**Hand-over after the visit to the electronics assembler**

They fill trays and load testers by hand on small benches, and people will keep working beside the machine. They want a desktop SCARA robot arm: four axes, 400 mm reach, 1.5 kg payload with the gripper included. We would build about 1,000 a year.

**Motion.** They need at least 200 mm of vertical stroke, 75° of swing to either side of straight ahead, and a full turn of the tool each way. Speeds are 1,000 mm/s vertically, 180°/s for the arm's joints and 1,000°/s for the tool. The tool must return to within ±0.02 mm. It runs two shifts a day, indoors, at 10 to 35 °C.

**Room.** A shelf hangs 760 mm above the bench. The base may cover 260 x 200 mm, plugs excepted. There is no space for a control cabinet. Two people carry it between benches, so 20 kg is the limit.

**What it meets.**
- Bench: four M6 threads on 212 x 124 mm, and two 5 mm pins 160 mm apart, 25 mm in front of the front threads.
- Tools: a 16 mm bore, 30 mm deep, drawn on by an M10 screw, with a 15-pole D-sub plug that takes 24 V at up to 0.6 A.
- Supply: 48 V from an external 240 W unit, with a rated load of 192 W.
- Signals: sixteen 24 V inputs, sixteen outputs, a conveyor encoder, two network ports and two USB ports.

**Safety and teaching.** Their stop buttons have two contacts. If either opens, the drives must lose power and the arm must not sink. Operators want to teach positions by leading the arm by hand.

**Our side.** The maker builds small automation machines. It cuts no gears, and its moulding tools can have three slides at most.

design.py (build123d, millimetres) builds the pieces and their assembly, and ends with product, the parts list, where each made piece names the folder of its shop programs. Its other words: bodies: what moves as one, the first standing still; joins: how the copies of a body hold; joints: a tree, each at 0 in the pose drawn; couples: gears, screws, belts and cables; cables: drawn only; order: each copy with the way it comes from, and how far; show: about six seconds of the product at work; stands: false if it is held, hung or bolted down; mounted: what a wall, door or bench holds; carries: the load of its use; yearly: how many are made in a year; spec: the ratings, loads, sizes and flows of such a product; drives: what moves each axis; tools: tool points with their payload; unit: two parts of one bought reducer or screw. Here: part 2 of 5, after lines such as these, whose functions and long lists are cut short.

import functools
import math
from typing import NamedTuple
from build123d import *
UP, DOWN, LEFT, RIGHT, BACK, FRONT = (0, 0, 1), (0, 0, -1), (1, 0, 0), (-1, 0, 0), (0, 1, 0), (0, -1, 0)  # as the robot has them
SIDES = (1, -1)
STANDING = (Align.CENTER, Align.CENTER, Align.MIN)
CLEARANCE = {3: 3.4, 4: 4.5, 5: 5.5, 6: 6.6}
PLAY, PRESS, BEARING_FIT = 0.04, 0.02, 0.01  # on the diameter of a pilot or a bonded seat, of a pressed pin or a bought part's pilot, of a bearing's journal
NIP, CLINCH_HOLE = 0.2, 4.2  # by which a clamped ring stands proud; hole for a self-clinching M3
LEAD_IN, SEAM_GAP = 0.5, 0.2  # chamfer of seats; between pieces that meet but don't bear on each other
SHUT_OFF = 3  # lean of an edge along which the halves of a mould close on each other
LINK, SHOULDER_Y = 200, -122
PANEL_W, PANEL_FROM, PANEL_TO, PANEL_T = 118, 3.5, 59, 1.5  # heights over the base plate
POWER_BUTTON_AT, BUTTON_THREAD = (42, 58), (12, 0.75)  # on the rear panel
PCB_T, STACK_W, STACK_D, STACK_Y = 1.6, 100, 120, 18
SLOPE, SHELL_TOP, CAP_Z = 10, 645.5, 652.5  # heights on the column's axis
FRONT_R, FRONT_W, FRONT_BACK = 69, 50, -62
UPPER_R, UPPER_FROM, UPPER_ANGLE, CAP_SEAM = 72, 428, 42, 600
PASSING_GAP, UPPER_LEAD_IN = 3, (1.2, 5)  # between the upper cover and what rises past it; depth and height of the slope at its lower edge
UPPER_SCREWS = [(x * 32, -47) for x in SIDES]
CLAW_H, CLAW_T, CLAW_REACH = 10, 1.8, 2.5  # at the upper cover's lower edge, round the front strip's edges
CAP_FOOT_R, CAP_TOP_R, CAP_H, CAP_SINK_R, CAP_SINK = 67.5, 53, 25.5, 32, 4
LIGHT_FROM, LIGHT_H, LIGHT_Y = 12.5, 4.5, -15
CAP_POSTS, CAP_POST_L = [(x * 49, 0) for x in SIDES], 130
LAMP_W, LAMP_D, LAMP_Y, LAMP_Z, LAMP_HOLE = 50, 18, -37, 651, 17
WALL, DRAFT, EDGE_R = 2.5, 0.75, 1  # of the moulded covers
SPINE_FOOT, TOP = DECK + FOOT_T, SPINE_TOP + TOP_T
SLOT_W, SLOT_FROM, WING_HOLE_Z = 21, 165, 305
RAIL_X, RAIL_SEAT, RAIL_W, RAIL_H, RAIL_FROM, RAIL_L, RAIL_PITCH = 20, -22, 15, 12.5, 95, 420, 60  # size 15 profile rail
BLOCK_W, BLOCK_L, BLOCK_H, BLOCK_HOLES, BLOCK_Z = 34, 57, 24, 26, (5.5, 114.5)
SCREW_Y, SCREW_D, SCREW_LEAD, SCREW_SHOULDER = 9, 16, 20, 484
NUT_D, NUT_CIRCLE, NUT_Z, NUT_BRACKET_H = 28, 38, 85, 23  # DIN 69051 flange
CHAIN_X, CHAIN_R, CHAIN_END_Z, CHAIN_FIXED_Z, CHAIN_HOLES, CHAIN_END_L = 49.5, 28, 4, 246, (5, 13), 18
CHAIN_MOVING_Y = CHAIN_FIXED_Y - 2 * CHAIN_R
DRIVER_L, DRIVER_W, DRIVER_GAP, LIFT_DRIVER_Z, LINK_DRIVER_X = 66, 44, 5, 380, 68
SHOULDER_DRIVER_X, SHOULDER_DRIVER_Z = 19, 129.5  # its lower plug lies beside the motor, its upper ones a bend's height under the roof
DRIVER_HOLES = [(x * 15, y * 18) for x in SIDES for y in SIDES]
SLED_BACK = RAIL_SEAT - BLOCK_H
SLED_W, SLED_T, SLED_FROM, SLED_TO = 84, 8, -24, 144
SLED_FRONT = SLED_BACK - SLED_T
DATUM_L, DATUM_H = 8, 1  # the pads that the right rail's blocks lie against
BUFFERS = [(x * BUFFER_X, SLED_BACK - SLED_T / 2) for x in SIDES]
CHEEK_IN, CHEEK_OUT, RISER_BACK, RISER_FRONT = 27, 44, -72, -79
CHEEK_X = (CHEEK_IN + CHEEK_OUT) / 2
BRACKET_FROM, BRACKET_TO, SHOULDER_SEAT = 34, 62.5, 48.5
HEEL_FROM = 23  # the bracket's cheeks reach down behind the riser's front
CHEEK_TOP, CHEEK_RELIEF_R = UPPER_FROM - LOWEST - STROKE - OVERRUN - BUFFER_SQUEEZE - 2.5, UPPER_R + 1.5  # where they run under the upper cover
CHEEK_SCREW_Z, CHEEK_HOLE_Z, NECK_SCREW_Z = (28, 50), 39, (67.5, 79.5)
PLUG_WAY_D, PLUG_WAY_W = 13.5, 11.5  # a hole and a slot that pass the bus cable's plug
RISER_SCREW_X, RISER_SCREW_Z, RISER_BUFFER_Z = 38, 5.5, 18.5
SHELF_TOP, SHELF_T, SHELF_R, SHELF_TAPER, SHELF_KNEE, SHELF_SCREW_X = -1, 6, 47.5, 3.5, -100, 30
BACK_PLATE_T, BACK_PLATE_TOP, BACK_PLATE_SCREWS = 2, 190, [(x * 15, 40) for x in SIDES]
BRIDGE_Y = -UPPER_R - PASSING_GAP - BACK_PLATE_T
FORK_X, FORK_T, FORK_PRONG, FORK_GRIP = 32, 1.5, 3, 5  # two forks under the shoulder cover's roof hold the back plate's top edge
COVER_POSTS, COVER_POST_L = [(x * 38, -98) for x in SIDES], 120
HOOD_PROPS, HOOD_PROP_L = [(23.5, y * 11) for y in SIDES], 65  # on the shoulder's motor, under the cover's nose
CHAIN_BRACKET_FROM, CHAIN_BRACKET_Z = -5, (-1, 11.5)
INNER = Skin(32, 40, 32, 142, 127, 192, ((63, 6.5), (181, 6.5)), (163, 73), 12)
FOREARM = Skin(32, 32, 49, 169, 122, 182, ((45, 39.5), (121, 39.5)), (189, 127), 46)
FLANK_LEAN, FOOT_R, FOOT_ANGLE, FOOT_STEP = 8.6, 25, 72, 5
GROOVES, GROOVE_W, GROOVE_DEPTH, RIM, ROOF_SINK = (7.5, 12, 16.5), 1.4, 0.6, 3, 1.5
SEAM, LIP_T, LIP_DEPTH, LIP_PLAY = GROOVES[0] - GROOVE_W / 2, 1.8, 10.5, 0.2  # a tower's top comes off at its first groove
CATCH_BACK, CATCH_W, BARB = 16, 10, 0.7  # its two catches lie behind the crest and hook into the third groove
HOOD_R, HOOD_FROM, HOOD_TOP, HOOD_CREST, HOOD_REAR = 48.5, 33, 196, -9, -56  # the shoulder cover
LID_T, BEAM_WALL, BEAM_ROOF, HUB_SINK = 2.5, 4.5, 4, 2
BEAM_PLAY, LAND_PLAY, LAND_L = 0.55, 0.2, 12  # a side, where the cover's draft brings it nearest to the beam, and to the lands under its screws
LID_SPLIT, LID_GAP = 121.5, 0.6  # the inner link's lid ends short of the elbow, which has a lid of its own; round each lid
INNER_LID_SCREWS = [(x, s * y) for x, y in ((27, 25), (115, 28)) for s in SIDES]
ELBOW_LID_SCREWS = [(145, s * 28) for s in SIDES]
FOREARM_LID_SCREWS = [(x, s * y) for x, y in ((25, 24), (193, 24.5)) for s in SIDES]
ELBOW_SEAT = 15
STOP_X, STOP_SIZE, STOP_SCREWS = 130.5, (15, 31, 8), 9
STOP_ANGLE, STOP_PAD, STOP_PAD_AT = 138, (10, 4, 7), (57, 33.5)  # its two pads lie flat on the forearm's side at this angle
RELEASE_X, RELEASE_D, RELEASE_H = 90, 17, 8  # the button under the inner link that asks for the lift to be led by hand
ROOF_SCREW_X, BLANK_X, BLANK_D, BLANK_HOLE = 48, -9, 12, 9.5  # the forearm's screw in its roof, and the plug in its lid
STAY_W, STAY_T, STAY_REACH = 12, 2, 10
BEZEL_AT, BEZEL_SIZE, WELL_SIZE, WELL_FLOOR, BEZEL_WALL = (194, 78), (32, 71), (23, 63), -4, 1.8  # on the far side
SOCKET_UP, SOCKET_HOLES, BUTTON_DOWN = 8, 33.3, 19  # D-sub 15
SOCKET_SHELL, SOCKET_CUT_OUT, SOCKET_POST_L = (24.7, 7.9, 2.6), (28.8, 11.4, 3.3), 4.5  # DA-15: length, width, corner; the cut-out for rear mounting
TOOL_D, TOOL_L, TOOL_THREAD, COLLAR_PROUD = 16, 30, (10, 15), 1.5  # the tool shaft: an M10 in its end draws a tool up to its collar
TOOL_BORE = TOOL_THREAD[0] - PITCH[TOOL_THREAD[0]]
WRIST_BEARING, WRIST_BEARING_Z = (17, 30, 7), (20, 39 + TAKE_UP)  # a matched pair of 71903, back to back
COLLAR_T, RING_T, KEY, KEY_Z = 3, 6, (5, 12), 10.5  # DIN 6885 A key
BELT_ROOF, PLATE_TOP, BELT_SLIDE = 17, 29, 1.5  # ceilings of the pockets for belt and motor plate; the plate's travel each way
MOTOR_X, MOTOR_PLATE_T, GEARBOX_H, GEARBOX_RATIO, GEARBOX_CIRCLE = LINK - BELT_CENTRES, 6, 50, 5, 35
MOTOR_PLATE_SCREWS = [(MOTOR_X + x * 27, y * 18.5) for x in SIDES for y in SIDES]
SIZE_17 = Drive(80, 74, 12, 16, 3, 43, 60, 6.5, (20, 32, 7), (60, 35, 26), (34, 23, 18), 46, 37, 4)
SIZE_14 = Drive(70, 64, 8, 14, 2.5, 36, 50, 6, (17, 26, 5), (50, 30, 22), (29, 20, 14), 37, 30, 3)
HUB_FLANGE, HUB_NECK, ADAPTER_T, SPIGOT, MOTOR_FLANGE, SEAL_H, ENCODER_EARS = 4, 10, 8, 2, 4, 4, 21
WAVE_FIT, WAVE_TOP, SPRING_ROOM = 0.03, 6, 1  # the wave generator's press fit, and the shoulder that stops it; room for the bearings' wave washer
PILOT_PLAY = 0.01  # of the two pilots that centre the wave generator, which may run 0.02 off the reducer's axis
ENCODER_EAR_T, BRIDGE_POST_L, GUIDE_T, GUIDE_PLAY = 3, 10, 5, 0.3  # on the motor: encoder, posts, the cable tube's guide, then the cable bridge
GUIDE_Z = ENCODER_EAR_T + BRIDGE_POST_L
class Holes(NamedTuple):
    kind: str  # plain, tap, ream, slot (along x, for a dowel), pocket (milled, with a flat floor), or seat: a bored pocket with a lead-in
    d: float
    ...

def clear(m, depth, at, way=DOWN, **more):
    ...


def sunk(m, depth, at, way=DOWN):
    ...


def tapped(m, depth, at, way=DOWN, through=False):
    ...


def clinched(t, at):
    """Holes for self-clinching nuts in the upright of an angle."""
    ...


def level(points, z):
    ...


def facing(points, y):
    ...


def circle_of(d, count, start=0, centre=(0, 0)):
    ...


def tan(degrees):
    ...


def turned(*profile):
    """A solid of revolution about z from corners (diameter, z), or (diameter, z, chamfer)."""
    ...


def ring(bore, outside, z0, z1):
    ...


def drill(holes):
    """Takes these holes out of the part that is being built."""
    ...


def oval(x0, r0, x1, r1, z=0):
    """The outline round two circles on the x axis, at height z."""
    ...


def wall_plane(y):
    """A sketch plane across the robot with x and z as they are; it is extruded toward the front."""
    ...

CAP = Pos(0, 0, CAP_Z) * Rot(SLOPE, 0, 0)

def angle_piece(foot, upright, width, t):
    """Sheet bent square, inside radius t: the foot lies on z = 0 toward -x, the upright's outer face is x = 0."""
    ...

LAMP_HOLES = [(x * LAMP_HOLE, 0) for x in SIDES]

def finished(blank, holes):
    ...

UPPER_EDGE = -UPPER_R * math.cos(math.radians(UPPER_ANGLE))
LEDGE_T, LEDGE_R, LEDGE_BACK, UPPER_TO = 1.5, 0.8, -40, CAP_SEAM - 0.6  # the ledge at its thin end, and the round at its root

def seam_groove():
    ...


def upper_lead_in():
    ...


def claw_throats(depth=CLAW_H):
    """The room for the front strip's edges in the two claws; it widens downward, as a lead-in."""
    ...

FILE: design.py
def make_upper_cover():
    with BuildPart() as part:
        with BuildSketch(Plane.XY.offset(UPPER_FROM)):
            Circle(UPPER_R)
            Circle(UPPER_R - WALL, mode=Mode.SUBTRACT)
            Polygon((0, 0), (-80 * tan(UPPER_ANGLE), -80), (80 * tan(UPPER_ANGLE), -80), align=None, mode=Mode.INTERSECT)
        extrude(amount=UPPER_TO - UPPER_FROM)
        with BuildPart():  # two claws at its lower edge slide down the front strip and hold it there
            with BuildSketch(wall_plane(FRONT_BACK + CLAW_T + SEAM_GAP)), Locations([(x * (FRONT_W + CLAW_T - CLAW_REACH) / 2, UPPER_FROM) for x in SIDES]):
                Rectangle(CLAW_REACH + CLAW_T, CLAW_H - 1, align=(Align.CENTER, Align.MIN))
            extrude(amount=8, taper=-2 * DRAFT)
            Cylinder(UPPER_R - WALL / 2, 700, align=STANDING, mode=Mode.INTERSECT)
            split(bisect_by=Plane.XY.offset(UPPER_FROM))
        add([seam_groove(), upper_lead_in(), claw_throats()], mode=Mode.SUBTRACT)
        with BuildPart():  # the ledge that is screwed to the top plate; its seat is square to the wall, and all draft lies on its top
            with BuildSketch(wall_plane(LEDGE_BACK)), Locations((0, TOP)):
                Rectangle(82, 2 * LEDGE_T)
            extrude(amount=32, taper=-2 * DRAFT)
            split(bisect_by=Plane.XY.offset(TOP))
            Cylinder(UPPER_R - WALL / 2, 700, align=STANDING, mode=Mode.INTERSECT)
            with BuildSketch(Plane.XY.offset(TOP - 1)), Locations([(x, y + 5) for x, y in UPPER_SCREWS]):
                SlotCenterToCenter(10, CLEARANCE[4], rotation=90)
            extrude(amount=5, mode=Mode.SUBTRACT)
        at_the_ledge = part.edges().filter_by(lambda e: all(abs(v.Z - TOP) < 2 * LEDGE_T for v in e.vertices()))
        fillet([e for e in at_the_ledge if abs(math.hypot(e.center().X, e.center().Y) - (UPPER_R - WALL)) < 0.01], LEDGE_R)
    return part.part


CAP_SEAT, LAMP_SCREWS = TOP + CAP_POST_L, [(x, y + LAMP_Y) for x, y in LAMP_HOLES]
CAP_SKIRT = -13  # height of its rim from the cone's foot, on its own axis; it dips into the shells


def cap_body(inset):
    """The cap's outer body, or with an inset the room in it."""
    i, sink = inset, CAP_H - CAP_SINK
    crown = turned((0, -90), (160, -90), (160, -8.3 - 1.2 * i), (2 * CAP_FOOT_R - 1.5 * i, -0.7 * i), (2 * CAP_TOP_R - 1.2 * i, CAP_H - i),
                   (2 * CAP_SINK_R + 2 + 1.4 * i, CAP_H - i), (2 * CAP_SINK_R + 1.4 * i, sink - i), (0, sink - i))
    with BuildPart() as part:
        with BuildSketch(Plane.XY.offset(CAP_SEAM)):
            Circle(UPPER_R - inset)
        extrude(amount=100, taper=DRAFT)
        add(CAP * Rot(0, 0, 90) * crown, mode=Mode.INTERSECT)
    return part.part


def cap_room():
    """The room in the cap, rounded where its skirt and its top meet the cone"""
    with BuildPart() as part:
        add(cap_body(WALL))
        top = [e for e in part.edges().filter_by(GeomType.CIRCLE) if abs((CAP.inverse() * e).arc_center.Z - CAP_H + WALL) < 0.01]
        fillet([*top, *part.edges().filter_by(GeomType.BSPLINE)], EDGE_R)
    return part.part


def cap_undercut():
    """All that is left off below the rim, behind the front skirt."""
    with BuildPart() as part:
        with BuildSketch(Plane.YZ):
            rim = CAP_Z + CAP_SKIRT
            edge = UPPER_EDGE - 1 + (rim + UPPER_EDGE * tan(SLOPE) - CAP_SEAM + 1) * tan(SHUT_OFF)
            Polygon((UPPER_EDGE - 1, CAP_SEAM - 1), (100, CAP_SEAM - 1), (100, rim + 100 * tan(SLOPE)), (edge, rim + edge * tan(SLOPE)), align=None)
        extrude(amount=100, both=True)
    return part.part


def light_slot():
    with BuildPart() as part:
        with BuildSketch(wall_plane(LIGHT_Y)), Locations((0, LIGHT_FROM + LIGHT_H / 2)):
            Rectangle(130, LIGHT_H)
        extrude(amount=50)
        Cylinder(50, 60, mode=Mode.SUBTRACT)
    return CAP * part.part


def make_cap():
    with BuildPart() as part:
        add(cap_body(0))
        add([cap_room(), cap_undercut(), light_slot()], mode=Mode.SUBTRACT)
        with BuildPart():  # bosses for two inserts and for the light board's screws
            for z, spots, radius in ((CAP_SEAT, CAP_POSTS, 4.6), (LAMP_Z + PCB_T, LAMP_SCREWS, 2.9)):
                with BuildSketch(Plane.XY.offset(z)), Locations(spots):
                    Circle(radius)
                extrude(amount=20, taper=-1)
            add(cap_body(WALL / 2), mode=Mode.INTERSECT)
        with BuildSketch(Plane.XY.offset(CAP_SEAT)), Locations(CAP_POSTS):
            Circle(2.5)
        extrude(amount=15.5, mode=Mode.SUBTRACT)
        with BuildSketch(Plane.XY.offset(LAMP_Z + PCB_T)), Locations(LAMP_SCREWS):
            Circle(1.2)
        extrude(amount=16.5, taper=DRAFT, mode=Mode.SUBTRACT)
    return part.part


def make_light_guide():
    cone = lambda z: 2 * (CAP_FOOT_R + (CAP_TOP_R - CAP_FOOT_R) * z / CAP_H)
    z0, z1 = LIGHT_FROM + 0.05, LIGHT_FROM + LIGHT_H - 0.05
    with BuildPart() as part:
        add(turned((cone(z0) - 13, z0), (cone(z0), z0), (cone(z1), z1), (cone(z0) - 12.6, z1)))
        split(bisect_by=Plane((0, LIGHT_Y - 0.05, z0), z_dir=(0, -1, -tan(2))))
    return part.part


# ================================================================ Carriage
BLOCK_SCREWS = [(x * RAIL_X + u * BLOCK_HOLES / 2, z + v * BLOCK_HOLES / 2) for z in BLOCK_Z for x in SIDES for u in SIDES for v in SIDES]
CHEEK_SCREWS = [(x * CHEEK_X, z) for x in SIDES for z in CHEEK_SCREW_Z]
NECK_SCREWS = [(0, z) for z in NECK_SCREW_Z]
RISER_SCREWS = [(x * RISER_SCREW_X, RISER_SCREW_Z) for x in SIDES]
DATUM_X, DATUM_Z = -RAIL_X - BLOCK_W / 2, [z + v * BLOCK_HOLES / 2 for z in BLOCK_Z for v in SIDES[::-1]]
SLED_HOLES = {
    "blocks": clear(4, SLED_T, facing(BLOCK_SCREWS, SLED_FRONT), BACK, pocket=(8, 4.4)),
    "neck": clear(5, SLED_T, facing(NECK_SCREWS, SLED_FRONT), BACK),
    "riser": tapped(4, SLED_T, facing(RISER_SCREWS, SLED_BACK), FRONT, True),
    "dowel": Holes("ream", 4, SLED_T, [(-CHEEK_X, SLED_FRONT, CHEEK_HOLE_Z)], BACK),
    "cheeks": clear(4, SLED_T, facing(CHEEK_SCREWS, SLED_BACK), FRONT, pocket=(7.5, 4.4)),
    "lower buffers": tapped(4, 7.5, level(BUFFERS, SLED_FROM), UP),
    "upper buffers": tapped(4, 7.5, level(BUFFERS, SLED_TO)),
    "chain": tapped(3, 5.5, [(SLED_W / 2, SLED_BACK - SLED_T / 2, z) for z in CHAIN_BRACKET_Z], RIGHT)}


def make_carriage_plate():
    with BuildPart() as part:
        with BuildSketch(wall_plane(SLED_BACK)):
            with Locations((0, (SLED_FROM + SLED_TO) / 2)):
                RectangleRounded(SLED_W, SLED_TO - SLED_FROM, 3)
            with Locations((SLED_W / 2, CHEEK_HOLE_Z)):
                SlotCenterToCenter(SLED_W - 2 * CHEEK_X, PLUG_WAY_W, mode=Mode.SUBTRACT)  # the cable's way
        extrude(amount=SLED_T)
        with BuildSketch(wall_plane(SLED_BACK)), Locations([(DATUM_X, z) for z in DATUM_Z]):
            Rectangle(SLED_W / 2 + DATUM_X, DATUM_L, align=(Align.MAX, Align.CENTER))
        extrude(amount=-DATUM_H)
        drill(SLED_HOLES)
    return part.part


NUT_BOLTS = [p for k, p in enumerate(circle_of(NUT_CIRCLE, 8)) if k % 4 != 2]
NUT_BRACKET_HOLES = {
    "nut": Holes("seat", NUT_D, NUT_BRACKET_H, [(0, SCREW_Y, NUT_Z)]),
    "flange": tapped(5, 12, [(x, y + SCREW_Y, NUT_Z) for x, y in NUT_BOLTS]),
    "neck": tapped(5, 10, facing(NECK_SCREWS, SLED_BACK), BACK)}


def make_nut_bracket():
    with BuildPart() as part:
        with BuildSketch(Plane.XY.offset(NUT_Z - NUT_BRACKET_H)) as plan:
            with Locations((0, SCREW_Y)):
                RectangleRounded(48, 40, 6)
            Rectangle(SLOT_W - 3, -SLED_BACK, align=(Align.CENTER, Align.MAX))
            fillet([v for v in plan.vertices() if abs(v.X) < SLOT_W / 2 and SLED_BACK < v.Y], 6.5)
        extrude(amount=NUT_BRACKET_H)
        drill(NUT_BRACKET_HOLES)
    return part.part


def fork(z, bridge, nose=0):
    """The plan of a piece that reaches round the front strip with two cheeks; with a nose it runs on round the shoulder's axis."""
    with BuildSketch(Plane.XY.offset(z)) as plan:
        with BuildLine():
            Polyline((CHEEK_OUT, RISER_FRONT), (CHEEK_OUT, SLED_FRONT), (-CHEEK_OUT, SLED_FRONT), (-CHEEK_OUT, RISER_FRONT))
            if nose:
                for x in SIDES:
                    Line((x * CHEEK_OUT, RISER_FRONT), (x * nose, SHOULDER_Y))
                ThreePointArc((nose, SHOULDER_Y), (0, SHOULDER_Y - nose), (-nose, SHOULDER_Y))
            else:
                Line((CHEEK_OUT, RISER_FRONT), (-CHEEK_OUT, RISER_FRONT))
        make_face()
        with Locations((0, SLED_FRONT)):
            RectangleRounded(2 * CHEEK_IN, 2 * (SLED_FRONT - bridge), 6.5, mode=Mode.SUBTRACT)
    return plan.sketch


def reducer_seat(j, x, y, top, seat, bottom):
    """The pilot, the opening and the bolt circle that take a reducer."""
    return {
        "reducer": Holes("seat", j.outside, top - seat, [(x, y, top)], through=False),
        "hub way": Holes("seat", j.spline + 6, seat - bottom, [(x, y, seat)]),
        "bolts": tapped(3, 10 if j is SIZE_17 else 8, level(circle_of(j.circle, j.bolts, 0, (x, y)), seat))}


CABLE_WELL, HEEL_END = (-64, -94, 35.5), RISER_BACK + SEAM_GAP  # from, to, floor
TUNNEL_L, LINER_BORE = SLED_FRONT - CABLE_WELL[0] + 3, 10.5
BRACKET_HOLES = {
    **reducer_seat(SIZE_17, 0, SHOULDER_Y, BRACKET_TO, SHOULDER_SEAT, BRACKET_FROM),
    "posts": clear(3, BRACKET_TO - BRACKET_FROM, level(COVER_POSTS, BRACKET_FROM), UP, pocket=(6, 3.5)),
    "cheeks": tapped(4, 10, facing(CHEEK_SCREWS[:1] + CHEEK_SCREWS[2:], SLED_FRONT), FRONT),
    "cheek at the well": tapped(4, SLED_FRONT - CABLE_WELL[0] + 0.5, facing(CHEEK_SCREWS[1:2], SLED_FRONT), FRONT, True),
    "dowel": Holes("ream", 4 - PRESS, 7, [(-CHEEK_X, SLED_FRONT, CHEEK_HOLE_Z)], FRONT, False),
    "cable": Holes("plain", PLUG_WAY_D, TUNNEL_L, [(CHEEK_X, SLED_FRONT, CHEEK_HOLE_Z)], FRONT, False),
    "back plate": tapped(3, 5.5, facing(BACK_PLATE_SCREWS, BRIDGE_Y), FRONT)}


def make_shoulder_bracket():
    start, end, floor = CABLE_WELL
    with BuildPart() as part:
        extrude(fork(HEEL_FROM, BRIDGE_Y, CHEEK_OUT), BRACKET_TO - HEEL_FROM, dir=UP)
        with Locations((0, HEEL_END, BRACKET_FROM)):
            Box(3 * CHEEK_OUT, 3 * CHEEK_OUT, BRACKET_FROM, align=(Align.CENTER, Align.MAX, Align.MAX), mode=Mode.SUBTRACT)
        add(ring(0, 2 * CHEEK_RELIEF_R, CHEEK_TOP, BRACKET_TO), mode=Mode.SUBTRACT)
        with BuildSketch(Plane.XY.offset(floor)), Locations((CHEEK_X, (start + end) / 2)):
            SlotOverall(start - end, PLUG_WAY_W, rotation=90)
        extrude(amount=BRACKET_TO - floor, mode=Mode.SUBTRACT)
        drill(BRACKET_HOLES)
    return part.part


SHELF_SCREWS = [(x * SHELF_SCREW_X, RISER_BACK) for x in SIDES]
RISER_HOLES = {
    "shelf": tapped(4, 7.5, level(SHELF_SCREWS, SHELF_TOP), UP),
    "screws": clear(4, SLED_FRONT - RISER_FRONT, facing(RISER_SCREWS, RISER_FRONT), BACK, pocket=(8, 6.5)),
    "buffers": tapped(4, 7.5, [(x * CHEEK_X, RISER_FRONT, RISER_BUFFER_Z) for x in SIDES], BACK)}


def make_riser():
    with BuildPart() as part:
        extrude(fork(SHELF_TOP, RISER_BACK), BRACKET_FROM - SHELF_TOP, dir=UP)
        with Locations((0, RISER_BACK, HEEL_FROM - SEAM_GAP)):
            Box(3 * CHEEK_OUT, CHEEK_OUT, BRACKET_FROM, align=(Align.CENTER, Align.MIN, Align.MIN), mode=Mode.SUBTRACT)
        drill(RISER_HOLES)
    return part.part


SHELF_HOLES = {"screws": sunk(4, SHELF_T, level(SHELF_SCREWS, SHELF_TOP - SHELF_T), UP)}


def shelf_blank():
    with BuildPart() as part:
        extrude(fork(SHELF_TOP - SHELF_T, RISER_BACK, SHELF_R), SHELF_T, dir=UP)
        drill(SHELF_HOLES)
    return part.part


def make_shelf():
    with BuildPart() as part:
        add(shelf_blank())
        split(bisect_by=Plane((0, SHELF_KNEE, SHELF_TOP - SHELF_T), z_dir=(0, tan(SHELF_TAPER), 1)))
    return part.part


BACK_PLATE = Plane((0, BRIDGE_Y + BACK_PLATE_T, 0), LEFT, FRONT).location
BACK_PLATE_STANDOFFS = [(SHOULDER_DRIVER_X + y, SHOULDER_DRIVER_Z + x) for x, y in DRIVER_HOLES]


def make_back_plate():
    with BuildPart() as part:
        with BuildSketch():
            with Locations((0, (BRACKET_TO + 0.5 + BACK_PLATE_TOP) / 2)):
                RectangleRounded(2 * CHEEK_OUT - 1, BACK_PLATE_TOP - BRACKET_TO - 0.5, 2)
            with Locations((0, BRACKET_TO)):
                RectangleRounded(2 * CHEEK_IN - 13, 2 * (BRACKET_TO - BRACKET_FROM - 1), 2)
            for d, spots in ((CLEARANCE[3], BACK_PLATE_SCREWS), (CLINCH_HOLE, BACK_PLATE_STANDOFFS),
                             (8, [p for p in BLOCK_SCREWS if p[1] > BRACKET_TO]), (9.5, NECK_SCREWS)):  # the last two let the screws behind it pass
                with Locations(spots):
                    Circle(d / 2, mode=Mode.SUBTRACT)
        extrude(amount=BACK_PLATE_T)
    return part.part


CHAIN_BRACKET = (CHAIN_MOVING_Y - 6 - SLED_FRONT, CHAIN_X + 7.5 - SLED_W / 2, 28, PANEL_T)
CHAIN_BRACKET_MID = CHAIN_BRACKET_FROM + CHAIN_BRACKET[2] / 2
CHAIN_BRACKET_AT = Plane((SLED_W / 2, CHAIN_MOVING_Y - 6, CHAIN_BRACKET_MID), BACK, LEFT).location
CHAIN_BRACKET_HOLES = {
    "foot": clear(3, PANEL_T, [(SLED_T / 2 - CHAIN_BRACKET[0], z - CHAIN_BRACKET_MID, PANEL_T) for z in CHAIN_BRACKET_Z]),
    "chain": clinched(PANEL_T, [(0, CHAIN_END_Z + z - CHAIN_BRACKET_MID, CHAIN_X - SLED_W / 2) for z in CHAIN_HOLES])}


def make_chain_bracket():
    return finished(angle_piece(*CHAIN_BRACKET), CHAIN_BRACKET_HOLES)


# ================================================================ Strain-wave joints: each piece in two sizes
def spline_bolts(j):
    return circle_of(j.spline - 6, 8, 22.5)


def link_bolts(j):
    return circle_of(j.link_circle, 6, 30)


def link_dowel(j):
    return (-j.link_circle / 2, 0)


def hub_holes(j):
    return {
        "spline": clear(3, HUB_FLANGE, level(spline_bolts(j), j.output - HUB_FLANGE), UP),
        "link": tapped(j.link_screw, 2 * j.link_screw + 1, level(link_bolts(j), j.hub_foot), UP),
        "dowel": Holes("ream", 3 - PRESS, 6, level([link_dowel(j)], j.hub_foot), UP, False)}


def hub_blank(j):
    """It is centred on the circular spline, holds the shaft's lip seal and the cable tube, and is the link's pilot."""
    rim, under, seal = j.output + 1.5, j.output - HUB_FLANGE, j.output - SEAL_H
    return turned((j.tube - 2, j.hub_foot, LEAD_IN), (j.neck - PLAY, j.hub_foot, LEAD_IN), (j.neck - PLAY, under), (j.spline + 4, under, 0.3),
                  (j.spline + 4, rim, 0.3), (j.spline, rim, 0.3),
                  (j.spline, j.output), (j.land + 8, j.output, 0.3), (j.land + 8, seal), (j.land + 2, seal), (j.land + 2, seal - 1),
                  (j.tube + PLAY, seal - 1, 0.3), (j.tube + PLAY, j.hub_foot + 1.5), (j.tube - 2, j.hub_foot + 1.5))


O_RING_GROOVE = (1.6, 0.75)  # for a cord of 1


def o_ring_groove(d, z):
    width, depth = O_RING_GROOVE
    return ring(d - width, d + width, z, z + depth)


def hub(j):
    with BuildPart() as part:
        add(hub_blank(j))
        add(o_ring_groove(j.o_rings[1], j.output - O_RING_GROOVE[1]), mode=Mode.SUBTRACT)
        drill(hub_holes(j))
    return part.part


TUBE_WALL, TUBE_LEAD_IN = 1.5, 0.8


def cable_tube(j):
    """It keeps the cable off the fast-turning rotor shaft; its foot is bonded in the hub, its head turns in the guide."""
    bore, foot, top = j.tube - 2 * TUBE_WALL, j.hub_foot + 1.5, j.roof + GUIDE_Z + GUIDE_T - 1.5
    return turned((bore, foot), (j.tube, foot, 0.3), (j.tube, top, TUBE_LEAD_IN), (bore, top))


def stack_holes(j, z, depth):
    return {"bolts": clear(3, depth, level(circle_of(j.circle, j.bolts), z))}


def adapter_blank(j):
    """It closes the reducer, centres the motor on it and holds the rotor's lower bearing, which slides on a wave washer."""
    pilot, spigot, seat, foot, top = j.pilot - PILOT_PLAY, j.stator[0] + PLAY - PILOT_PLAY, j.bearing[1], j.ring + 1, j.motor + SPIGOT
    return turned((seat - 4, j.top - 0.5), (pilot - 6, j.top - 0.5), (pilot - 4, foot), (pilot, foot, 0.3), (pilot, j.top), (j.outside - 0.5, j.top, 0.3),
                  (j.outside - 0.5, j.motor, 0.3), (spigot, j.motor),
                  (spigot, top, LEAD_IN), (seat, top, LEAD_IN), (seat, j.lower - SPRING_ROOM), (seat - 4, j.lower - SPRING_ROOM))


def adapter(j):
    with BuildPart() as part:
        add(adapter_blank(j))
        add(o_ring_groove(j.o_rings[0], j.top), mode=Mode.SUBTRACT)
        drill(stack_holes(j, j.motor, ADAPTER_T))
    return part.part


def motor_housing_blank(j):
    """The stator and the rotor's upper bearing are bonded in."""
    bore, body, seat, stop, shoulder = j.stator[0] + PLAY, j.stator[0] + 5, j.bearing[1] + PRESS, j.stator_z + j.stator[2], j.upper + j.bearing[2]
    return turned((bore, j.motor, LEAD_IN), (j.outside - 0.5, j.motor, 0.3), (j.outside - 0.5, j.stator_z, 0.3), (body, j.stator_z), (body, j.roof, 1),
                  (seat - 4, j.roof, 0.3),
                  (seat - 4, shoulder), (seat, shoulder), (seat, j.upper, LEAD_IN), (bore - 4, j.upper), (bore - 4, stop), (bore, stop))


def motor_housing_holes(j):
    return {
        **stack_holes(j, j.stator_z, MOTOR_FLANGE),
        "encoder": tapped(3, 5, [(x * ENCODER_EARS, 0, j.roof) for x in SIDES]),
        "leads": Holes("plain", 4.8, j.roof - j.upper, [(0, -j.lead_hole, j.roof)]),
        **({"props": tapped(4, j.roof - j.upper, level(HOOD_PROPS, j.roof), through=True)} if j is SIZE_17 else {})}


def rotor_shaft_blank(j):
    """From below: seal land, wave generator's press seat up to a shoulder, lower bearing, magnet ring against its collar, upper bearing, encoder ring."""
    d, magnets, foot, top = j.bearing[0] + BEARING_FIT, j.rotor[1], j.output - SEAL_H, j.roof + 7
    collar, bore = j.rotor_z + j.rotor[2], j.tube + 1
    return turned((bore, foot, 0.3), (j.land, foot, 0.4), (j.land, j.output), (j.journal + WAVE_FIT, j.output + 0.5), (j.journal + WAVE_FIT, WAVE_TOP),
                  (d - 0.2, WAVE_TOP), (d - 0.2, j.lower - 1), (d, j.lower - 0.5), (d, j.motor + SPIGOT),
                  (magnets - PLAY, j.motor + SPIGOT, 0.3),
                  (magnets - PLAY, collar), (magnets + 2, collar), (magnets + 2, collar + 2), (magnets - 0.2, collar + 2), (magnets - 0.2, j.upper),
                  (d, j.upper),
                  (d, j.roof + 1, 0.3), (j.journal - PLAY, j.roof + 1), (j.journal - PLAY, top, 0.3), (bore, top))


def make_shoulder_hub():
    return hub(SIZE_17)


def make_elbow_hub():
    return hub(SIZE_14)


def make_shoulder_cable_tube():
    return cable_tube(SIZE_17)


def make_elbow_cable_tube():
    return cable_tube(SIZE_14)


def make_shoulder_adapter():
    return adapter(SIZE_17)


def make_elbow_adapter():
    return adapter(SIZE_14)


def make_shoulder_motor_housing():
    return finished(motor_housing_blank(SIZE_17), motor_housing_holes(SIZE_17))


def make_elbow_motor_housing():
    return finished(motor_housing_blank(SIZE_14), motor_housing_holes(SIZE_14))


def make_shoulder_rotor_shaft():
    return rotor_shaft_blank(SIZE_17)


def make_elbow_rotor_shaft():
    return rotor_shaft_blank(SIZE_14)


BRIDGE_HOLE = 9
GUIDE_HOLES = {"screws": Holes("plain", 3.2, GUIDE_T, [(x * ENCODER_EARS, 0, GUIDE_T) for x in SIDES])}


def over_the_axis(hole, screw_hole, t):
    with BuildPart() as part:
        with BuildSketch():
            SlotCenterToCenter(2 * ENCODER_EARS, 9)
            Circle(hole / 2 + 4)
            Circle(hole / 2, mode=Mode.SUBTRACT)
            with GridLocations(2 * ENCODER_EARS, 0, 2, 1):
                Circle(screw_hole / 2, mode=Mode.SUBTRACT)
        extrude(amount=t)
    return part.part


def make_cable_bridge():
    """It holds the bus cable over a joint's axis, so that the joint's twist stays off the plugs."""
    return over_the_axis(BRIDGE_HOLE, CLEARANCE[3], PANEL_T)


def tube_guide(j):
    return over_the_axis(j.tube + GUIDE_PLAY, GUIDE_HOLES["screws"].d, GUIDE_T)


def make_shoulder_tube_guide():
    return tube_guide(SIZE_17)


def make_elbow_tube_guide():
    return tube_guide(SIZE_14)


# ================================================================ Covers of the arm
def half_width(link, x, z=0):
    return link.root + (link.nose - link.root) * x / LINK - z * tan(DRAFT)


def roof_slab(top, crest, upper, lower):
    """The layer from upper to lower under a roof that is level up to its crest and falls from there."""
    with BuildPart() as part:
        with BuildSketch(Plane.XZ) as side:
            line = [(crest - 150, top), (crest, top), (crest + 80, top - 80 * tan(SLOPE))]
            Polygon(*[(x, z - lower) for x, z in line], *[(x, z - upper) for x, z in reversed(line)], align=None)
            fillet([v for v in side.vertices() if abs(v.X - crest) < 0.01], 60)
        extrude(amount=60, both=True)
    return part.part


def roof_edges(part, top):
    """Where a roof meets the walls under it."""
    roof = [face for face in part.faces() if face.normal_at().Z > 0.9 and face.center().Z > top - 20]
    edges = [edge for face in roof for edge in face.edges()]
    return [edge for edge in edges if sum(map(edge.is_same, edges)) == 1]


def tower_section(link, rear, z, inset):
    """The tower at height z: its round back, which begins at x = rear, runs tangent into the link's sides."""
    taper = (link.nose - link.root) / LINK
    r = (half_width(link, rear, z) - inset) / (1 - taper)
    return oval(rear + r, r, LINK, half_width(link, LINK, z) - inset, z)


def flank(link, inset):
    """Places (x, z) on the tower's back: up the sweep at its foot, then its top."""
    lean, end = math.radians(FLANK_LEAN), math.radians(FOOT_ANGLE)
    z = link.beam + FOOT_STEP + FOOT_R * math.sin(end)
    x = link.rear - (link.top - z + FOOT_R * math.sin(lean)) * math.tan(lean) - FOOT_R * math.cos(lean)
    sweep = [(x + (FOOT_R + inset) * math.cos(a), z - (FOOT_R + inset) * math.sin(a)) for a in (end + (lean - end) * k / 5 for k in range(6))]
    return sweep, (sweep[-1][0] + (link.top + 2 - sweep[-1][1]) * math.tan(lean), link.top + 2)


@functools.cache
def tower(link, inset):
    sweep, top = flank(link, inset)
    with BuildPart() as part:
        loft([tower_section(link, x, z, inset) for x, z in (sweep[-1], top)], ruled=True)
    return part.part


@functools.cache
def link_body(link, inset=0):
    """A link's skin as one solid, or with an inset the room in it."""
    sweep, _ = flank(link, inset)
    ledge, corner = link.beam - inset, EDGE_R * (inset == WALL)
    with BuildPart() as part:
        extrude(oval(0, link.root - inset, LINK, link.nose - inset), ledge, dir=UP, taper=DRAFT)
        if corner:  # the inside corner over the beam is round
            fillet(part.faces().sort_by(Axis.Z)[-1].edges(), corner)
        loft([tower_section(link, sweep[0][0] - 0.3, ledge - 2 * corner, inset), tower_section(link, *sweep[0], inset)], ruled=True)
        loft([tower_section(link, x, z, inset) for x, z in sweep])
        add(tower(link, inset))
        add(roof_slab(link.top, link.crest, -30, inset + ROOF_SINK * bool(inset)), mode=Mode.SUBTRACT)
        fillet(roof_edges(part, link.top), EDGE_R)
    return part.part


def grooves(top, crest, inner):
    """The three grooves under a roof, as deep as the body inner."""
    return [roof_slab(top, crest, z - GROOVE_W / 2, z + GROOVE_W / 2) - inner for z in GROOVES]


def cover_holes(link):
    sink = 0.15 if link.root == link.nose else 0.25
    holes = lambda spots, side: sunk(3, WALL + 0.2, [(x, side * (half_width(link, x, z) - sink), z) for x, z in spots], (0, -side, 0))
    return {"left": holes(link.screws, 1), "right": holes(link.screws, -1), "stay": holes([link.stay], 1)}


def across(link, width, upper, lower):
    """A bar right across the tower at its catches, from upper to lower under the roof."""
    with BuildPart() as part, Locations((link.crest - CATCH_BACK, 0, link.top - lower)):
        Box(width, 120, lower - upper, align=STANDING)
    return part.part


def catch_slots(link):
    return across(link, CATCH_W + 1, GROOVES[2] - GROOVE_W / 2, GROOVES[2] + GROOVE_W / 2) - link_body(link, WALL)


def link_cover(link, j):
    """It has no seam below its grooves, so it comes off only with its link; what is inside is reached through the tower's top and the lid."""
    with BuildPart() as part:
        add(link_body(link))
        add([link_body(link, WALL), *grooves(link.top, link.crest, tower(link, GROOVE_DEPTH))], mode=Mode.SUBTRACT)
        add([roof_slab(link.top, link.crest, -1, SEAM), catch_slots(link)], mode=Mode.SUBTRACT)
        drill({"hub": Holes("plain", j.neck + 2, WALL + 0.2, [(0, 0, link.beam)]), **cover_holes(link)})
    return part.part


def make_elbow_cover():
    return link_cover(INNER, SIZE_17)


def lip_face(link, inset, draft, upper, lower):
    """A prism in the tower's outline, from upper to lower under the roof; it narrows downward by draft."""
    z = link.top - (ROOF_SINK + WALL if upper > 0 else upper)
    with BuildPart() as part:
        extrude(tower_section(link, link.rear - (link.top - z) * tan(FLANK_LEAN) + inset, z, inset), 30, dir=DOWN, taper=draft)
        add(roof_slab(link.top, link.crest, upper, lower), mode=Mode.INTERSECT)
    return part.part

def tower_top(link):
    """A lip centres it in the tower, and two tongues hook into the slots there; a blade in a slot frees it."""
    x, hook, foot = link.crest - CATCH_BACK, GROOVES[2] - GROOVE_W / 2 + LIP_PLAY, GROOVES[2] + 2
    wall, skew = half_width(link, x, link.top - hook) - WALL, (link.nose - link.root) / LINK
    with BuildPart() as part:
        add(link_body(link))
        add(roof_slab(link.top, link.crest, -1, SEAM), mode=Mode.INTERSECT)
        add(lip_face(link, WALL + LIP_PLAY, DRAFT, SEAM, LIP_DEPTH) - across(link, CATCH_W + 3, 0, foot))
        add(lip_face(link, WALL + LIP_PLAY, DRAFT, SEAM, foot + 1) & across(link, CATCH_W, 0, foot))
        for side in SIDES:
            with BuildSketch(Plane.YZ.offset(x)):
                corners = [(wall - 1, hook), (wall + BARB, hook), (wall + BARB, hook + 0.2), (wall - 1, foot)]
                Polygon(*[(side * y, link.top - z) for y, z in corners][::-side], align=None)
            extrude(amount=CATCH_W / 2 - 0.5, dir=(1, side * skew, 0), both=True)
        add([lip_face(link, WALL + LIP_PLAY + LIP_T, -DRAFT, ROOF_SINK + WALL, foot + 2), lip_face(link, RIM, DRAFT, -1, ROOF_SINK)], mode=Mode.SUBTRACT)
    return part.part


def make_elbow_top():
    return tower_top(INNER)


def make_wrist_top():
    return tower_top(FOREARM)


BEZEL = Plane((BEZEL_AT[0], -half_width(FOREARM, *BEZEL_AT), BEZEL_AT[1]), LEFT, FRONT).location


def bezel_window():
    with BuildPart() as part:
        with BuildSketch(Plane.XY.offset(-WALL - 1.5)):
            RectangleRounded(WELL_SIZE[0] + 0.2, WELL_SIZE[1] + 0.2, 5.1)
        extrude(amount=8, taper=-1)
    return BEZEL * part.part


ROOF_HOLES = {"screw": sunk(3, WALL + 0.5, [(ROOF_SCREW_X, 0, FOREARM.beam)])}


def make_wrist_cover():
    under = FOREARM.beam - WALL
    with BuildPart() as part:
        add(link_cover(FOREARM, SIZE_14))
        add(bezel_window(), mode=Mode.SUBTRACT)
        with Locations((ROOF_SCREW_X, 0, 0)):  # the pad that the roof's screw draws down on the beam
            add(turned((0, under - 0.5), (9, under - 0.5), (10, under), (0, under)))
        drill(ROOF_HOLES)
    return part.part


BEZEL_PROUD = 1.5
BEZEL_HOLES = {
    "socket": clear(3, BEZEL_WALL, [(0, SOCKET_UP + y * SOCKET_HOLES / 2, WELL_FLOOR) for y in SIDES]),
    "button": Holes("plain", 7.2, BEZEL_WALL, [(0, -BUTTON_DOWN, WELL_FLOOR)])}


def bezel_well(inset, floor):
    with BuildPart() as part:
        with BuildSketch(Plane.XY.offset(BEZEL_PROUD)):
            RectangleRounded(WELL_SIZE[0] + 0.2 - 2 * inset, WELL_SIZE[1] + 0.2 - 2 * inset, 5.1 - inset)
        extrude(amount=floor - BEZEL_PROUD, taper=1)
    return part.part


def d_shape(length, width, radius):
    """A D-sub's outline along y, with its long side toward +x."""
    with BuildSketch() as outline:
        Trapezoid(length + width * tan(10), width, 80, rotation=90)
        fillet(outline.vertices(), radius)
    return outline.sketch


def make_socket_bezel():
    """The plug's shell passes through its floor, and the plug's flange seats on the posts, 6.3 over the socket's."""
    with BuildPart() as part:
        with BuildSketch(Plane.XY.offset(BEZEL_PROUD)):
            RectangleRounded(*BEZEL_SIZE, 9)
        extrude(amount=-4)
        chamfer(part.faces().sort_by(Axis.Z)[-1].edges(), 0.6)
        add(BEZEL.inverse() * link_body(FOREARM), mode=Mode.SUBTRACT)
        add(bezel_well(0, WELL_FLOOR - BEZEL_WALL))
        add(bezel_well(BEZEL_WALL, WELL_FLOOR), mode=Mode.SUBTRACT)
        with BuildSketch(Plane.XY.offset(WELL_FLOOR)), Locations((0, SOCKET_UP)):
            add(d_shape(*SOCKET_CUT_OUT))
            SlotCenterToCenter(SOCKET_HOLES, CLEARANCE[3], rotation=90)
        extrude(amount=-BEZEL_WALL, mode=Mode.SUBTRACT)
        drill(BEZEL_HOLES)
    return part.part


HOOD_POSTS = [(SHOULDER_Y - y, x) for x, y in COVER_POSTS]
HOOD_NOTCH, HOOD_LEAD_IN = 2 * (UPPER_R + PASSING_GAP), 2  # the diameter that is cut out of its roof for the column
HOOD_SEAT, HOOD_REST = BRACKET_TO + COVER_POST_L, SHOULDER_SEAT + SIZE_17.roof + HOOD_PROP_L


@functools.cache
def hood_body(inset, roof=True):
    """The shoulder cover's skin, run on to the rear, or with an inset the room in it."""
    with BuildPart() as part:
        extrude(oval(HOOD_REAR - 10, HOOD_R - inset, 0, HOOD_R - inset, HOOD_FROM), HOOD_TOP + 2 - HOOD_FROM, dir=UP, taper=DRAFT)
        if roof:
            add(roof_slab(HOOD_TOP, HOOD_CREST, -30, inset + ROOF_SINK * bool(inset)), mode=Mode.SUBTRACT)
            fillet(roof_edges(part, HOOD_TOP), EDGE_R)
    return part.part


def hood_trim():
    """What the column and the carriage's cheeks take from it."""
    notch = SHOULDER_Y - RISER_FRONT
    with BuildPart() as part:
        with BuildSketch(Plane.XZ):
            Polygon((-130, HOOD_FROM - 1), (notch + 0.3, HOOD_FROM - 1), (notch, BRACKET_TO + 0.2), (HOOD_REAR + 0.8, BRACKET_TO + 0.2),
                    (HOOD_REAR - 0.9, HOOD_TOP + 1), (-130, HOOD_TOP + 1), align=None)
        extrude(amount=60, both=True)
        with Locations((SHOULDER_Y, 0, 0)):
            add(turned((0, BRACKET_TO), (HOOD_NOTCH + 2 * (HOOD_TOP - BRACKET_TO) * tan(DRAFT), BRACKET_TO), (HOOD_NOTCH, HOOD_TOP - HOOD_LEAD_IN),
                       (HOOD_NOTCH, HOOD_TOP + 1), (0, HOOD_TOP + 1)))
    return part.part


def hood_lead_in():
    """The slope on the roof's rear edge, which leads as the carriage rises past the upper cover."""
    z = HOOD_TOP - HOOD_LEAD_IN
    return Pos(SHOULDER_Y, 0, 0) * turned((0, z), (HOOD_NOTCH, z), (HOOD_NOTCH + 2 * HOOD_LEAD_IN, z + 2 * HOOD_LEAD_IN), (0, z + 2 * HOOD_LEAD_IN))


def hood_forks():
    middle, slot = SHOULDER_Y - BRIDGE_Y - BACK_PLATE_T / 2, BACK_PLATE_T / 2 + SEAM_GAP
    tip, roof = BACK_PLATE_TOP - FORK_GRIP, HOOD_TOP - ROOF_SINK - WALL
    with BuildPart() as part:
        with BuildSketch(Plane.XY.offset(tip)), Locations([(middle, y * FORK_X) for y in SIDES]):
            Rectangle(2 * (slot + FORK_PRONG), FORK_T)
        extrude(amount=roof + 1 - tip, taper=-DRAFT)
        with BuildSketch(Plane.XZ):
            half = [(slot + 1.5, tip), (slot + 0.05, tip + 2), (slot, roof)]
            Polygon(*[(middle + x, z) for x, z in half], *[(middle - x, z) for x, z in reversed(half)], align=None)
        extrude(amount=HOOD_R, both=True, mode=Mode.SUBTRACT)
    return part.part


def make_shoulder_cover():
    with BuildPart() as field:
        add(hood_body(RIM, False))
        with Locations((SHOULDER_Y, 0, 0)):
            Cylinder(HOOD_NOTCH / 2 + RIM, 2 * HOOD_TOP, align=STANDING, mode=Mode.SUBTRACT)
        split(bisect_by=Plane.YZ.offset(HOOD_REAR + RIM))
    with BuildPart() as part:
        add(hood_body(0))
        add([hood_body(WALL), hood_trim(), hood_lead_in(), *grooves(HOOD_TOP, HOOD_CREST, hood_body(GROOVE_DEPTH, False)),
             roof_slab(HOOD_TOP, HOOD_CREST, -1, ROOF_SINK) & field.part], mode=Mode.SUBTRACT)
        with BuildPart():  # bosses for two inserts, and cups that sit on the two props
            with Locations(level(HOOD_POSTS, HOOD_SEAT)):
                add(turned((4, 0), (7.6, 0), (8, 12), (4, 12)))
            with Locations(level(HOOD_PROPS, HOOD_REST)):
                add(turned((8.7, -2.5), (11.6, -2.5), (12, 8), (5.2, 8), (5.5, 0), (8.5, 0)))
            add(hood_body(WALL / 2), mode=Mode.INTERSECT)
        add(hood_forks())
    return part.part


# ================================================================ Beams of the arm
def beam_top(link):
    return link.beam - WALL - 0.5


def beam_inset(link):
    return WALL + beam_top(link) * tan(DRAFT) + BEAM_PLAY


def link_outline(link, z, inset):
    return oval(0, link.root - inset, LINK, link.nose - inset, z)


def land_face(link, x):
    return half_width(link, x, link.land) - WALL - LAND_PLAY


def beam_blank(link):
    """The beam's outside, with a land under each of the cover's side screws."""
    with BuildPart() as part:
        extrude(link_outline(link, LID_T, beam_inset(link)), beam_top(link) - LID_T, dir=UP)
        with BuildSketch(Plane.XY.offset(LID_T)):
            for x, _ in link.screws:
                half = [(x + u, land_face(link, x + u) - drop) for u, drop in ((-LAND_L, 1), (-LAND_L / 2, 0), (LAND_L / 2, 0), (LAND_L, 1))]
                Polygon(*[(u, -y) for u, y in half], *reversed(half), align=None)
        extrude(amount=link.land - LID_T)
    return part.part


def beam_holes(link, j, lid_screws):
    """What both beams have: the hub's seat and bolts, the driver's, the lid's and the cover's screws."""
    top = beam_top(link)
    side = lambda s: tapped(3, 6.5, [(x, s * (land_face(link, x) + 0.1), z) for x, z in link.screws], (0, -s, 0))
    return {
        "hub": Holes("seat", j.neck, HUB_SINK, [(0, 0, top)], through=False),
        "cable": Holes("plain", j.tube + 7, 6, [(0, 0, top - HUB_SINK)]),
        "hub bolts": clear(j.link_screw, 6, level(link_bolts(j), top - HUB_SINK)),
        "dowel": Holes("ream", 3, 6, level([link_dowel(j)], top - HUB_SINK)),
        "driver": tapped(3, BEAM_ROOF, level([(LINK_DRIVER_X + x, y) for x, y in DRIVER_HOLES], top), through=True),
        "lid": tapped(3, 7, level(lid_screws, LID_T), UP),
        "left": side(1), "right": side(-1)}


def beam_room(link, end, lid_screws, lugs=0):
    """The pocket in a beam's underside, with a thicker roof at the hub and a lug at each rear lid screw; lugs: the length of those at its far end."""
    top = beam_top(link)
    with BuildSketch() as plan:
        add(link_outline(link, 0, beam_inset(link) + BEAM_WALL))
        split(bisect_by=Plane.YZ.offset(end - lugs), keep=Keep.BOTTOM)
        fillet(plan.vertices().group_by(Axis.X)[-1], 7)
        with Locations(lid_screws[:2]):
            Circle(4, mode=Mode.SUBTRACT)
        fillet([v for v in plan.vertices() if abs(v.X - lid_screws[0][0]) < 5], 7)
    with BuildPart() as part:
        extrude(plan.sketch, top - HUB_SINK - 6, dir=UP)
        with BuildSketch():
            with Locations((lid_screws[0][0] + 7, 0)):
                RectangleRounded(end - lid_screws[0][0] - 8, DRIVER_W + 3, 7, align=(Align.MIN, Align.CENTER))
        extrude(amount=top - BEAM_ROOF)
    return part.part


def stay_place(link, z):
    x, up = link.stay
    return Pos(x, half_width(link, x - STAY_W / 2, up + 6) - WALL, z) * Rot(0, 0, 90)


def stay_size(link, z):
    return (STAY_REACH + 4, link.stay[1] - z + 6, STAY_W, STAY_T)


def stay_holes(link, z):
    return {"foot": clear(3, STAY_T, [(-STAY_REACH, 0, STAY_T)]), "cover": clinched(STAY_T, [(0, 0, link.stay[1] - z)])}


def stay_screw(link, z):
    return tuple((stay_place(link, z) * Pos(-STAY_REACH, 0, 0)).position)


STOP_BOLTS = [(STOP_X, y * STOP_SCREWS) for y in SIDES]
TRENCH = (112, 152, 38, 10)  # from, to, width, floor: the cables' way up into the tower
INNER_HOLES = {
    **beam_holes(INNER, SIZE_17, INNER_LID_SCREWS + ELBOW_LID_SCREWS),
    **reducer_seat(SIZE_14, LINK, 0, beam_top(INNER), ELBOW_SEAT, LID_T),
    "stay": tapped(3, 7, [stay_screw(INNER, beam_top(INNER))]),
    "stop": tapped(3, TRENCH[3] - LID_T, level(STOP_BOLTS, LID_T), UP, True)}


def make_inner_beam():
    start, end, width, floor = TRENCH
    with BuildPart() as part:
        add(beam_blank(INNER))
        add(beam_room(INNER, start + 10, INNER_LID_SCREWS, 11), mode=Mode.SUBTRACT)
        with BuildSketch(Plane.XY.offset(floor)), Locations(((start + end) / 2, 0)):
            RectangleRounded(end - start, width, 7)
        extrude(amount=INNER.beam, mode=Mode.SUBTRACT)
        drill(INNER_HOLES)
    return part.part


FOREARM_TOP = beam_top(FOREARM)
BEARING_TOP = WRIST_BEARING_Z[1] + WRIST_BEARING[2]
RING_TOP = BEARING_TOP + RING_T
RING_SCREWS = [(LINK + x * (LINK - FOREARM.stay[0]), y * stay_screw(FOREARM, 0)[1]) for y in SIDES for x in SIDES[::-1]]  # the first holds the stay too
ROOM_END, WINDOW, ROOF_SLOT = 120, (47, 44), (107, 26)  # the cable room's end; the gearbox's way; where the cables' way into the tower begins, and its width
FOREARM_HOLES = {
    **beam_holes(FOREARM, SIZE_14, FOREARM_LID_SCREWS),
    "bearings": Holes("seat", WRIST_BEARING[1], FOREARM_TOP - WRIST_BEARING_Z[0], [(LINK, 0, FOREARM_TOP)], through=False),
    "shaft": Holes("plain", WRIST_BEARING[1] - 4, WRIST_BEARING_Z[0] - BELT_ROOF, [(LINK, 0, WRIST_BEARING_Z[0])]),
    "ring": tapped(3, 8, level(RING_SCREWS, FOREARM_TOP)),
    "roof": tapped(3, BEAM_ROOF, [(ROOF_SCREW_X, 0, FOREARM_TOP)], through=True),
    "motor plate": tapped(3, 7, level(MOTOR_PLATE_SCREWS, PLATE_TOP), UP)}


def eared(start, end, tip, width, ear, radius):
    """A plan from start to end with two round ears that reach on to tip, on either side of the wrist's bearings."""
    with BuildSketch() as plan:
        with Locations(((start + end) / 2, 0)):
            RectangleRounded(end - start, width, radius)
        with Locations([((MOTOR_X + tip) / 2, y * (width - ear) / 2) for y in SIDES]):
            SlotOverall(tip - MOTOR_X, ear)
    return plan.sketch


def make_forearm_beam():
    """The wrist's drive goes in from below, where its belt and screws lie behind the lid."""
    with BuildPart() as part:
        add(beam_blank(FOREARM))
        add(beam_room(FOREARM, ROOM_END, FOREARM_LID_SCREWS), mode=Mode.SUBTRACT)
        extrude(eared(ROOM_END - 20, MOTOR_X + 26, MOTOR_X + 35, 2 * (FOREARM.nose - beam_inset(FOREARM) - BEAM_WALL), 13, 6.5), PLATE_TOP, dir=UP,
                mode=Mode.SUBTRACT)
        extrude(oval(MOTOR_X, 15, LINK, 22), BELT_ROOF, dir=UP, mode=Mode.SUBTRACT)
        with BuildSketch(Plane.XY.offset(PLATE_TOP)):
            with Locations((MOTOR_X, 0)):
                RectangleRounded(*WINDOW, 6.5)
            with Locations((ROOF_SLOT[0], 0)):
                RectangleRounded(MOTOR_X - ROOF_SLOT[0], ROOF_SLOT[1], 7, align=(Align.MIN, Align.CENTER))
        extrude(amount=FOREARM_TOP - PLATE_TOP, mode=Mode.SUBTRACT)
        drill(FOREARM_HOLES)
    return part.part


def lid_holes(screws, **openings):
    """openings: the diameter and x of each."""
    return {"screws": sunk(3, LID_T, level(screws, 0), UP), **{name: Holes("plain", d, LID_T, [(x, 0, 0)], UP) for name, (d, x) in openings.items()}}


INNER_LID_HOLES = lid_holes(INNER_LID_SCREWS, button=(BUTTON_THREAD[0] + 0.2, RELEASE_X))
ELBOW_LID_HOLES = {**lid_holes(ELBOW_LID_SCREWS, hub=(SIZE_14.spline + 6, LINK)), "stop": clear(3, LID_T, level(STOP_BOLTS, 0), UP)}
FOREARM_LID_HOLES = lid_holes(FOREARM_LID_SCREWS, shaft=(22, LINK), plug=(BLANK_HOLE, BLANK_X))


def lid(link, holes, side=0):
    """side: 1 for what lies beyond the split, -1 for what lies before it."""
    with BuildPart() as part:
        extrude(link_outline(link, 0, WALL + LID_GAP), LID_T, dir=UP)
        if side:
            split(bisect_by=Plane((LID_SPLIT + side * LID_GAP / 2, 0, 0), z_dir=(side, 0, 0)))
        drill(holes)
    return part.part


def make_inner_lid():
    """With the shelf's two screws and its own four out, it drops clear: the elbow's driver, its plugs and the button are reached with the forearm on."""
    return lid(INNER, INNER_LID_HOLES, -1)


def make_elbow_lid():
    return lid(INNER, ELBOW_LID_HOLES, 1)


def make_forearm_lid():
    return lid(FOREARM, FOREARM_LID_HOLES)


STOP_HOLES = {"screws": clear(3, STOP_SIZE[2], [(0, y, -STOP_SIZE[2]) for _, y in STOP_BOLTS], UP, pocket=(6, 3.5))}
STOP_PADS = [Pos(LINK - STOP_X, 0, 0) * Rot(0, 0, side * STOP_ANGLE) * Pos(STOP_PAD_AT[0], side * STOP_PAD_AT[1], 0) for side in SIDES]


def make_elbow_stop():
    with BuildPart() as part:
        with BuildSketch():
            RectangleRounded(*STOP_SIZE[:2], 3)
            with Locations([pad * Pos(0, -side * STOP_PAD[1] / 2, 0) for pad, side in zip(STOP_PADS, SIDES)]):  # a flat under each pad
                Rectangle(2 * STOP_PAD[0], 2 * STOP_PAD[1], mode=Mode.SUBTRACT)
        extrude(amount=-STOP_SIZE[2])
        drill(STOP_HOLES)
    return part.part


def make_elbow_cover_stay():
    return finished(angle_piece(*stay_size(INNER, beam_top(INNER))), stay_holes(INNER, beam_top(INNER)))


def make_wrist_cover_stay():
    return finished(angle_piece(*stay_size(FOREARM, RING_TOP)), stay_holes(FOREARM, RING_TOP))


# ================================================================ Wrist
PLATE_UNDER = PLATE_TOP - MOTOR_PLATE_T
MOTOR_PLATE_HOLES = {
    "pilot": Holes("seat", 26, MOTOR_PLATE_T, [(MOTOR_X, 0, PLATE_TOP)]),
    "gearbox": sunk(3, MOTOR_PLATE_T, level(circle_of(GEARBOX_CIRCLE, 4, 45, (MOTOR_X, 0)), PLATE_UNDER), UP)}


def make_wrist_motor_plate():
    with BuildPart() as part:
        with BuildSketch(Plane.XY.offset(PLATE_UNDER)):
            add(eared(MOTOR_X - 33, MOTOR_X + 24, MOTOR_X + 32.5, 46, 9, 4.5))
            with Locations(MOTOR_PLATE_SCREWS):
                SlotCenterToCenter(2 * BELT_SLIDE, CLEARANCE[3], mode=Mode.SUBTRACT)  # it slides to tension the belt
        extrude(amount=MOTOR_PLATE_T)
        drill(MOTOR_PLATE_HOLES)
    return part.part


RING_HOLES = {"screws": clear(3, RING_T, [(x - LINK, y, RING_T) for x, y in RING_SCREWS])}


def make_wrist_bearing_ring():
    """It clamps the outer rings of the wrist's bearings."""
    with BuildPart() as part:
        with BuildSketch():
            RectangleRounded(36, 48, 10)
            Circle(WRIST_BEARING[1] / 2 - 1.75, mode=Mode.SUBTRACT)
        extrude(amount=RING_T)
        drill(RING_HOLES)
    return part.part


OUTER_SPACER, INNER_SPACER = (WRIST_BEARING[1] - 4, WRIST_BEARING[1] - 0.2), (WRIST_BEARING[0] + 0.1, WRIST_BEARING[0] + 4)
SPACER_ENDS = (WRIST_BEARING_Z[0] + WRIST_BEARING[2], WRIST_BEARING_Z[1])


def wrist_spacer(bore, outside, stock=0):
    """Both are of steel, ground to one length side by side and kept as a pair, so that the bearings keep the preload that is ground into them."""
    z0, z1 = SPACER_ENDS[0] - stock, SPACER_ENDS[1] + stock
    return turned((bore, z0), (outside, z0), (outside, z1, 0.3 + stock), (bore, z1, 0.3 + stock))


def make_wrist_outer_spacer():
    return wrist_spacer(*OUTER_SPACER)


def make_wrist_inner_spacer():
    return wrist_spacer(*INNER_SPACER)


NUT_THREAD, TOOL_FLAT = (15, 1), (7, -26, -8)  # M15 x 1; the flat's distance from the axis and its ends, which keep a slack set screw from sliding off
TOOL_SHAFT_TOP = BEARING_TOP + 10


def tool_shaft_blank():
    """Its nut draws pulley, inner rings and spacer down on the collar, with 6 N m: that shortens the inner spacer by as much as the ring does the outer."""
    d, thread, relief = WRIST_BEARING[0] + BEARING_FIT, NUT_THREAD[0], BEARING_TOP - 2
    end, depth = TOOL_THREAD
    return turned((end, -TOOL_L), (TOOL_D, -TOOL_L, LEAD_IN), (TOOL_D, -COLLAR_PROUD), (20.5, -COLLAR_PROUD, 0.3), (20.5, COLLAR_T), (d, COLLAR_T),
                  (d, relief, 0.3), (thread - 1.6, relief), (thread - 1.6, BEARING_TOP), (thread, BEARING_TOP), (thread, TOOL_SHAFT_TOP, 0.8),
                  (TOOL_BORE, TOOL_SHAFT_TOP), (TOOL_BORE, depth - TOOL_L), (end, depth - TOOL_L))


KEY_FLOOR = WRIST_BEARING[0] / 2 - 3


def make_tool_shaft():
    with BuildPart() as part:
        add(tool_shaft_blank())
        with BuildSketch(Plane.YZ.offset(KEY_FLOOR)), Locations((0, KEY_Z)):
            SlotOverall(KEY[1], KEY[0], rotation=90)
        extrude(amount=5, mode=Mode.SUBTRACT)
        with BuildSketch(Plane.YZ.offset(TOOL_FLAT[0])), Locations((0, TOOL_FLAT[1])):
            Rectangle(TOOL_D, TOOL_FLAT[2] - TOOL_FLAT[1], align=(Align.CENTER, Align.MIN))
        extrude(amount=5, mode=Mode.SUBTRACT)
    return part.part


# ================================================================ Bought parts
KEY_SIZE = {3: 2.5, 4: 3, 5: 4, 6: 5}
SPACER_FLATS, SPACER_STUD, SHORT_STUD = {3: 5.5, 4: 7}, {3: 6, 4: 8}, 4
PANEL_NUT_FLATS, PANEL_NUT_T, WASHER_T = {7: 10, 12: 14}, 1.8, 0.5


def with_socket(blank, flats, z, depth):
    with BuildPart() as part:
        add(blank)
        with BuildSketch(Plane.XY.offset(z)):
            RegularPolygon(flats / 2, 6, major_radius=False)
        extrude(amount=-depth, mode=Mode.SUBTRACT)
    return part.part


def hexagon(flats, z0, z1, bore, depth, stud=0):
    with BuildPart() as part:
        with BuildSketch(Plane.XY.offset(z0)):
            RegularPolygon(flats / 2, 6, major_radius=False)
        extrude(amount=z1 - z0)
        add(ring(0, bore, z1 - depth, z1), mode=Mode.SUBTRACT)
        if stud:
            add(ring(0, bore, z0 - stud, z0))
    return part.part


def spacer_depth(d, length):
    return min(2.5 * d, length - 1)


def spacer_stud(kind, d):
    return SHORT_STUD if kind.startswith("short-stud") else SPACER_STUD[d]


LOCKNUTS = {12: (17, 21, 7.6), 15: (21, 24, 8.6)}  # GUK, with a nylon ring: face, outside, height


def locknut(d):
    face, outside, height = LOCKNUTS[d]
    with BuildPart() as part:
        add(turned((d, 0), (face, 0), (outside, 1.5), (outside, height, 1.5), (d, height)))
        with PolarLocations(outside / 2, 4):
            Box(3, 4, height, align=STANDING, mode=Mode.SUBTRACT)
    return part.part
